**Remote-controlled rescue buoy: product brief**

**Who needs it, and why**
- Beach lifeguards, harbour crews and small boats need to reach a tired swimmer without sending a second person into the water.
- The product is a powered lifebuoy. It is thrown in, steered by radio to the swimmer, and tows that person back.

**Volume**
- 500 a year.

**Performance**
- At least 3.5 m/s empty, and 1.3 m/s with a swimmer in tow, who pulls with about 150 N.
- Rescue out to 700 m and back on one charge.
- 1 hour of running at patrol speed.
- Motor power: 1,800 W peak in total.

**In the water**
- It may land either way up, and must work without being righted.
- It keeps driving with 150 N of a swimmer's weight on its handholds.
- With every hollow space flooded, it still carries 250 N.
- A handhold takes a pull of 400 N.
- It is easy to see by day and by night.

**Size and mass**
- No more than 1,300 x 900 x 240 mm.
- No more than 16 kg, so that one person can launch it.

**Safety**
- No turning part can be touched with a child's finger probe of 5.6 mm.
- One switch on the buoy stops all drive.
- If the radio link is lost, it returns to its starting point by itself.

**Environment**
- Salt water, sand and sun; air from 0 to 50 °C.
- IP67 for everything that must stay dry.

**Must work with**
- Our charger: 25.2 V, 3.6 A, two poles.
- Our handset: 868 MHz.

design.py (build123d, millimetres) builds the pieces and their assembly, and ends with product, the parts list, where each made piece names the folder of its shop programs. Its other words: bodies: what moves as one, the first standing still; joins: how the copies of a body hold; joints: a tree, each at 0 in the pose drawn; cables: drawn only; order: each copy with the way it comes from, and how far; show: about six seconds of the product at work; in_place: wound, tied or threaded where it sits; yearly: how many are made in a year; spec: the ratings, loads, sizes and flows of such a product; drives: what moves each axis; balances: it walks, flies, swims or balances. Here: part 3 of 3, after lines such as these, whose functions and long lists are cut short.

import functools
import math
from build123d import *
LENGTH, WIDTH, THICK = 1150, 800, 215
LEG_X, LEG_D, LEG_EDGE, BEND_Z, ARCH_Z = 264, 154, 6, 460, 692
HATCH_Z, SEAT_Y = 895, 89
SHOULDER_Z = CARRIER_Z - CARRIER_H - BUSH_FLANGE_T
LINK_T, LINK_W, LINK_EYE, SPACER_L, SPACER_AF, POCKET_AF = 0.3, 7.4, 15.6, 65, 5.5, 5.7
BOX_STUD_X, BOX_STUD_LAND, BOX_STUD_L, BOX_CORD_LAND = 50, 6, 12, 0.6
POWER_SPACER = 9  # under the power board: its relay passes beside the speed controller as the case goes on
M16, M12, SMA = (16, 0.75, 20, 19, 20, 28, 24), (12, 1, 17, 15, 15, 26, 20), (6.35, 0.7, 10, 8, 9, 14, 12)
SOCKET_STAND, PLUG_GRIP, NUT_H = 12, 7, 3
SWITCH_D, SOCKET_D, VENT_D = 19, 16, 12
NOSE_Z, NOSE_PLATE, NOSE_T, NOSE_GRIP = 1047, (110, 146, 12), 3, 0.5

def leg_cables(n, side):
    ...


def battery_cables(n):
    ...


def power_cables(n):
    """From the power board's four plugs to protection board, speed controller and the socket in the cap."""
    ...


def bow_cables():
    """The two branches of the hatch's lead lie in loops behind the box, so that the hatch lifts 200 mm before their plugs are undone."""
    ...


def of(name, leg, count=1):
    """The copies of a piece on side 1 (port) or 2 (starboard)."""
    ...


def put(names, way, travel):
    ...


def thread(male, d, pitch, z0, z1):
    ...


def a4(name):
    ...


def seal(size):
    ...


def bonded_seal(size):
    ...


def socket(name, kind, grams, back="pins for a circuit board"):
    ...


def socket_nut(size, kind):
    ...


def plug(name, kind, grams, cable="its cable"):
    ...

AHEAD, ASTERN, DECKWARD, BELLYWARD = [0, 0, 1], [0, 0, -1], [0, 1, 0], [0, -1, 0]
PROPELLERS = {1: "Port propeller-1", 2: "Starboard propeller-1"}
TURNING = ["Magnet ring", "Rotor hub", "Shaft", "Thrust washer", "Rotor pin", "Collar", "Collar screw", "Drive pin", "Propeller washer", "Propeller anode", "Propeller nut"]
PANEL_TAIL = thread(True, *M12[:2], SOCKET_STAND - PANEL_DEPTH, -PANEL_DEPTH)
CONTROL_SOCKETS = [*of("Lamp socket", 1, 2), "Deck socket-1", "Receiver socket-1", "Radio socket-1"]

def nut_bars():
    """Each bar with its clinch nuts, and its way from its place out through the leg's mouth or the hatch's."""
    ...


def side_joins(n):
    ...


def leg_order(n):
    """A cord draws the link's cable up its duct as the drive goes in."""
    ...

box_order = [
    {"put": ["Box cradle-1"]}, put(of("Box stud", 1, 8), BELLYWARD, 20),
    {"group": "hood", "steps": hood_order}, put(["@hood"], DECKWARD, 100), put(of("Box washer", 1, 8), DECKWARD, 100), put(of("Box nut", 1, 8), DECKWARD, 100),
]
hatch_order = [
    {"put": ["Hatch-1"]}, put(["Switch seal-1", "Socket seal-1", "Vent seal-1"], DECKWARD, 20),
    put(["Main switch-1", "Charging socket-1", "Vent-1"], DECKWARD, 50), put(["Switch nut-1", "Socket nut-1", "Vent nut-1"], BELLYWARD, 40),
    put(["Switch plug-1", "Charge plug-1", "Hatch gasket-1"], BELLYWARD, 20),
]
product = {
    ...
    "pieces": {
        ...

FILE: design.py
        "Pack spacer": {"bought": f"hexagon spacer M3 x {SPACER_L}", "material": "aluminium 6061-T6", "finish": "aluminium", "threads": thread(False, 3, 0.5, 0, 12) + thread(False, 3, 0.5, SPACER_L, SPACER_L - 12)},
        "Board spacer": {"bought": f"hexagon spacer M3 x {POWER_SPACER}", "material": "aluminium 6061-T6", "finish": "aluminium", "threads": thread(False, 3, 0.5, 0, POWER_SPACER)},
        "Lamp": {"bought": "potted LED strobe lamp 24 V 3 W IP68", "material": "PC", "finish": "#ffb020 plastic", "grams": 30},
        "Main switch": {"bought": "two-position rotary switch 19 mm with an A-coded M12 connector at its back, 36 V 5 A IP67", "finish": "stainless steel", "grams": 26, "threads": thread(True, SWITCH_D, 1, 0, -14) + PANEL_TAIL},
        "Switch nut": {**a4("panel nut M19 x 1"), "threads": thread(False, SWITCH_D, 1, 0, NUT_H)},
        "Charging socket": {"bought": "two-pole charging socket M16 with a T-coded M12 connector at its back, 30 V 10 A IP68, with cap", "finish": "black plastic", "grams": 18, "threads": thread(True, SOCKET_D, 1, 0, -12) + PANEL_TAIL},
        "Socket nut": {**a4("panel nut M16 x 1"), "threads": thread(False, SOCKET_D, 1, 0, NUT_H)},
        "Vent": {"bought": "membrane vent plug M12 x 1.5 IP68", "finish": "black plastic", "grams": 3, "threads": thread(True, VENT_D, 1.5, 0, -10)},
        "Vent nut": {**a4("panel nut M12 x 1.5"), "threads": thread(False, VENT_D, 1.5, 0, NUT_H)},
        "Satellite receiver": {"bought": "self-adhesive GNSS receiver with helical antenna and compass, 5 V 0.3 W IP67", "finish": "black plastic", "grams": 35},
        "Radio antenna": {"bought": "self-adhesive sealed strip antenna 868 MHz with SMA lead", "finish": "black plastic", "grams": 2},
        "Link socket": socket("M16 socket, 7 poles of 5 A", M16, 18, "a ribbon that ends in a VH plug"),
        "Lamp socket": socket("M12 socket, A-coded, 4 poles", M12, 12),
        "Deck socket": socket("M12 socket, T-coded, 4 poles of 12 A", M12, 12),
        "Receiver socket": socket("M12 socket, A-coded, 8 poles", M12, 12),
        "Radio socket": socket("SMA bulkhead socket", SMA, 5),
        "Link plug": plug("M16 plug, 7 poles of 5 A", M16, 22),
        "Lamp plug": plug("M12 plug, A-coded, 4 poles", M12, 12),
        "Deck plug": plug("M12 plug, T-coded, 4 poles of 12 A", M12, 12, "both branches of a Y-lead"),
        "Switch plug": plug("M12 plug, A-coded, 2 poles of 4 A", M12, 12, "one branch of a Y-lead"),
        "Charge plug": plug("M12 plug, T-coded, 2 poles of 12 A", M12, 12, "one branch of a Y-lead"),
        "Receiver plug": plug("M12 plug, A-coded, 8 poles", M12, 12),
        "Radio plug": plug("SMA plug", SMA, 5),
        "Link socket nut": socket_nut("M16 x 0.75", M16),
        "Small socket nut": socket_nut("M12 x 1", M12),
        "Radio socket nut": socket_nut("1/4-36", SMA),
        "Link socket seal": seal("16 x 20"),
        "Small socket seal": seal("12 x 17"),
        "Radio socket seal": seal("6.35 x 10"),
        "Gland seal": seal("16 x 20"),
        "Switch seal": seal("19 x 25"),
        "Socket seal": seal("16 x 22"),
        "Vent seal": seal("12 x 19"),
        "Plate screw seal": bonded_seal("5 x 10"),
        "Deck screw seal": bonded_seal("4 x 9"),
        "Case screw seal": bonded_seal("4 x 9"),
        "Battery screw seal": bonded_seal("3 x 7"),
        "Spacer screw seal": bonded_seal("3 x 7"),
        "Cable bush": {"bought": "snap-in cable bush for a 12 mm hole, 14 long", "material": "PA6", "finish": "black plastic"},
        "Leg clinch nut": a4("CLINCH M5"),
        "Deck clinch nut": a4("CLINCH M4"),
        "Cradle clinch nut": a4("CLINCH M4"),
        "Cradle washer": a4("ISO7089 M4"),
        "Box stud": a4(f"STUD M3x{BOX_STUD_L}"),
        "Box washer": a4("ISO7089 M3"),
        "Box nut": a4("ISO10511 M3"),
        # Every machine screw, and the set screw, comes with a locking patch on its thread
        "Plate screw": a4("ISO4762 M5x20"),
        "Case screw": a4("ISO4762 M4x20"),
        "Carrier screw": a4("ISO4762 M4x12"),
        "Controller screw": a4("ISO4762 M4x12"),
        "Cage screw": a4("ISO7380 M4x8"),
        "Hatch screw": a4("ISO7380 M4x20"),
        "Cradle screw": a4("ISO7380 M4x10"),
        "Lamp screw": a4("ISO7380 M4x16"),
        "Pack screw": a4("ISO7380 M3x16"),
        "Battery screw": a4("ISO7380 M3x16"),
        "Power board screw": a4("ISO7380 M3x6"),
        "Spacer screw": a4("ISO7380 M3x6"),
        "Rim screw": a4("TAPPING 2.9x16"),
        "Cap screw": a4("TAPPING 3.9x13"),
        "Control board screw": a4("TAPPING 2.9x9.5"),
        "Collar screw": a4("ISO4026 M4x5"),
        "Rotor pin": a4("grooved pin ISO 8740 3 x 24, stainless A4"),
        "Drive pin": a4("grooved pin ISO 8740 3 x 24, stainless A4"),
        "Propeller washer": a4("ISO7089 M8"),
        "Propeller nut": a4("ISO7040 M8"),  # tightened to 5 N m
    },
    "bodies": {
        "hull": ["Hull-1"],
        "port rotor": [PROPELLERS[1], *[f"{name}-1" for name in TURNING]],
        "starboard rotor": [PROPELLERS[2], *[f"{name}-2" for name in TURNING]],
    },
    "joins": [
        *side_joins(1), *side_joins(2),
        ["Hatch flange-1", "Hull-1", "weld"],  # hot plate, over its whole face
        *[[nut, bar, "press"] for bar, nuts, _, _ in nut_bars() for nut in nuts],  # self-clinching
        *[[stud, "Box cradle-1", "press"] for stud in of("Box stud", 1, 8)],  # self-clinching, outside the O-ring
        *[[name, "Control board-1", "solder"] for name in CONTROL_SOCKETS],
        ["Antenna plate-1", "Buoyancy foam-1", "press"],
        ["Radio antenna-1", "Antenna plate-1", "glue"],  # self-adhesive
        ["Satellite receiver-1", "Antenna plate-1", "glue"],  # self-adhesive
    ],
    # The propellers turn against each other; a positive turn of either drives ahead.
    "joints": [
        {"name": "port propeller", "type": "hinge", "on": "hull", "moves": "port rotor", "at": [LEG_X, 0, SHOULDER_Z], "axis": ASTERN},
        {"name": "starboard propeller", "type": "hinge", "on": "hull", "moves": "starboard rotor", "at": [-LEG_X, 0, SHOULDER_Z], "axis": AHEAD},
    ],
    # 0.043 N m an ampere: 33 A rated, at which the motor reaches 3700 rpm on a half-charged battery, and 45 A at the peak, where its controller limits it.
    # Each drive, after the grille's loss:   thrust   rpm    N m   motor    from its battery   which lasts
    #   patrol at 2.6 m/s                     19 N   2100   0.65   10.5 V     8 A at 21.2 V      65 min
    #   empty at 3.9 m/s                      43 N   3100   1.4    16.4 V    27 A at 20.3 V      20 min
    #   towing a person at 1.5 m/s            75 N   2400   1.4    13.1 V    22 A at 20.6 V      25 min
    #   full throttle from rest              125 N   2500   1.95   14.5 V    34 A at 20 V        for seconds
    "drives": [
        {"joint": "port propeller", "by": ["Stator-1", "Magnet ring-1"], "rated": 1.45, "peak": 1.95, "speed": 22000, "brake": False},
        {"joint": "starboard propeller", "by": ["Stator-2", "Magnet ring-2"], "rated": 1.45, "peak": 1.95, "speed": 22000, "brake": False},
    ],

    # The batteries in the legs bring the centre of mass to z = 460. Empty it floats 13 degrees stern down, either way up, with the shafts 100 deep at the blades,
    # 1.7 tip radii, and over 70 when the thrust lifts the stern. With a swimmer's 14.5 kg on the handles it trims 11 degrees, with 25 kg 19; under more it floats bow up.
    # When the motion sensor finds it deck down, the processor swaps port and starboard.
    "balances": True,  # it floats and is laid down flat; stood on its rims, it tips at 8 degrees
    # Supply rails
    #   Battery, a string for each drive: 6S2P, 25.2 V, 9 Ah, 60 A through its protection board; 18 Ah in all.
    #     At 3.9 m/s a string loses 30 W, through gap pad and case to the leg plate, which is wet either way up: from 35 C, in water of 20 C, it ends a discharge at 57 C.
    #   Drive rail, inside each battery case: battery, XT60, 50 A fuse, 70 A relay, XT60, speed controller; 40 A at most, in 6 mm2.
    #   Precharge: from behind the main switch through 33 ohm and a diode to each drive rail; half a second later the relay closes on 3 V.
    #   Auxiliary rail: each battery through a 5 A fuse, its link and a diode to the main switch; 25.2 V, 0.6 A.
    #   5 V, 1 A from the control board's converter, and 3.3 V, 0.3 A from its regulator.
    #   Charge: 3.6 A in all, from the socket by the links (5 A a contact) to a 12 A diode and the 5 A fuse on each power board; either bears all of it.
    # Consumers
    #   Each motor: three 4 mm2 phase wires through the gland to its speed controller, which reads the back-EMF and senses the current.
    #   Each speed controller: two supply leads, and one for pulse and telemetry, to its power board, and on through the link to the processor.
    #   Each relay coil: fed from behind the main switch, and switched by Q1 of the control board, through the link.
    #   The main switch is the stop: it drops both relays and so cuts both drives. It also cuts the processor's supply, and each speed controller stops when its pulse ends. The processor drops them on a fault, and doesn't close them on charge.
    #     A controller that reports the battery's full voltage before its relay is closed tells of a welded contact; lamps and handset show it.
    #   Lamps: Q2 of the control board, by two-core cables. Receiver and compass: 5 V, UART and I2C. Radio antenna: coaxial lead.
    #   Cells: five balance leads and half of a twin thermistor to each protection board; the other half to the speed controller, whose telemetry takes
    #     the temperature to the processor. It eases the throttle from 65 C, down to patrol speed at 68 C.
    # A link is a seven-core cable from a battery case to the box, with a ribbon inside each. Every lead outside them has keyed plugs.
    # Of the XT60, VH and PH plugs inside only the socket is drawn
    "cables": [*leg_cables(0, 1), *leg_cables(1, -1), *battery_cables(0), *battery_cables(1), *power_cables(0), *power_cables(1), *bow_cables()],
    "order": [
        {"put": ["Hull-1"]}, put(of("Leg flange", 1, 2), ASTERN, 10), put(["Hatch flange-1"], DECKWARD, 30),
        # The screws of the foam's cores hold each bar until the foam has set round it.
        *[step for bar, nuts, way, path in nut_bars() for step in ({"group": bar, "steps": [{"put": [bar]}, put(nuts, way, 10)]}, {"put": [f"@{bar}"], "path": path})],
        {"put": ["Buoyancy foam-1"], "in_place": "poured"},
        put(of("Lamp gasket", 1, 2), DECKWARD, 30), put(of("Lamp", 1, 2), DECKWARD, 30), put(of("Deck screw seal", 1, 16)[12:], DECKWARD, 30), put(of("Lamp screw", 1, 4), DECKWARD, 40),
        *leg_order(1), *leg_order(2),
        {"group": "antennas", "steps": [{"put": ["Antenna plate-1"]}, put(["Satellite receiver-1", "Radio antenna-1"], DECKWARD, 10)]},
        {"put": ["@antennas"], "path": [[0, 0, HATCH_Z - NOSE_Z], [0, 120, 0]]},
        {"group": "box", "steps": box_order}, put(["@box"], DECKWARD, 130), put(of("Cradle washer", 1, 4), DECKWARD, 30), put(of("Cradle screw", 1, 4), DECKWARD, 40),
        put([*of("Link plug", 2, 2), *of("Lamp plug", 1, 2), "Receiver plug-1", "Radio plug-1"], DECKWARD, 70),
        {"group": "hatch", "steps": hatch_order}, put(["Deck plug-1"], DECKWARD, 70), put(["@hatch"], DECKWARD, 90),
        put(of("Deck screw seal", 1, 12), DECKWARD, 20), put(of("Hatch screw", 1, 12), DECKWARD, 30),
        {"put": of("Reflective band", 1, 2), "in_place": "wound"},
    ],
    "show": [
        {"light": True, "seconds": 0.5},
        {"move": {"port propeller": 1440, "starboard propeller": 1440}, "seconds": 2, "steady": True},
        {"move": {"port propeller": 1080, "starboard propeller": 2160}, "seconds": 1.2},
        {"move": {"port propeller": 720, "starboard propeller": 1800}, "seconds": 0.8},
        {"move": {"port propeller": 1800, "starboard propeller": 2880}, "seconds": 1.5, "steady": True},
    ],
    "spec": {
        "size": [WIDTH, THICK, LENGTH], "grams": 13000, "volts": 25.2, "watts": 1800, "ip": 67, "run_hours": 1,
        "loads": [
            {"on": "Hull-1", "newtons": 400, "way": ASTERN, "at": [380, 0, 740]},  # a swimmer on a handle
            {"on": PROPELLERS[1], "newtons": 150, "way": AHEAD},  # thrust
            {"on": PROPELLERS[2], "newtons": 150, "way": AHEAD},
            {"joint": "port propeller", "newton_metres": 1.95},
            {"joint": "starboard propeller", "newton_metres": 1.95},
        ],
    },
}
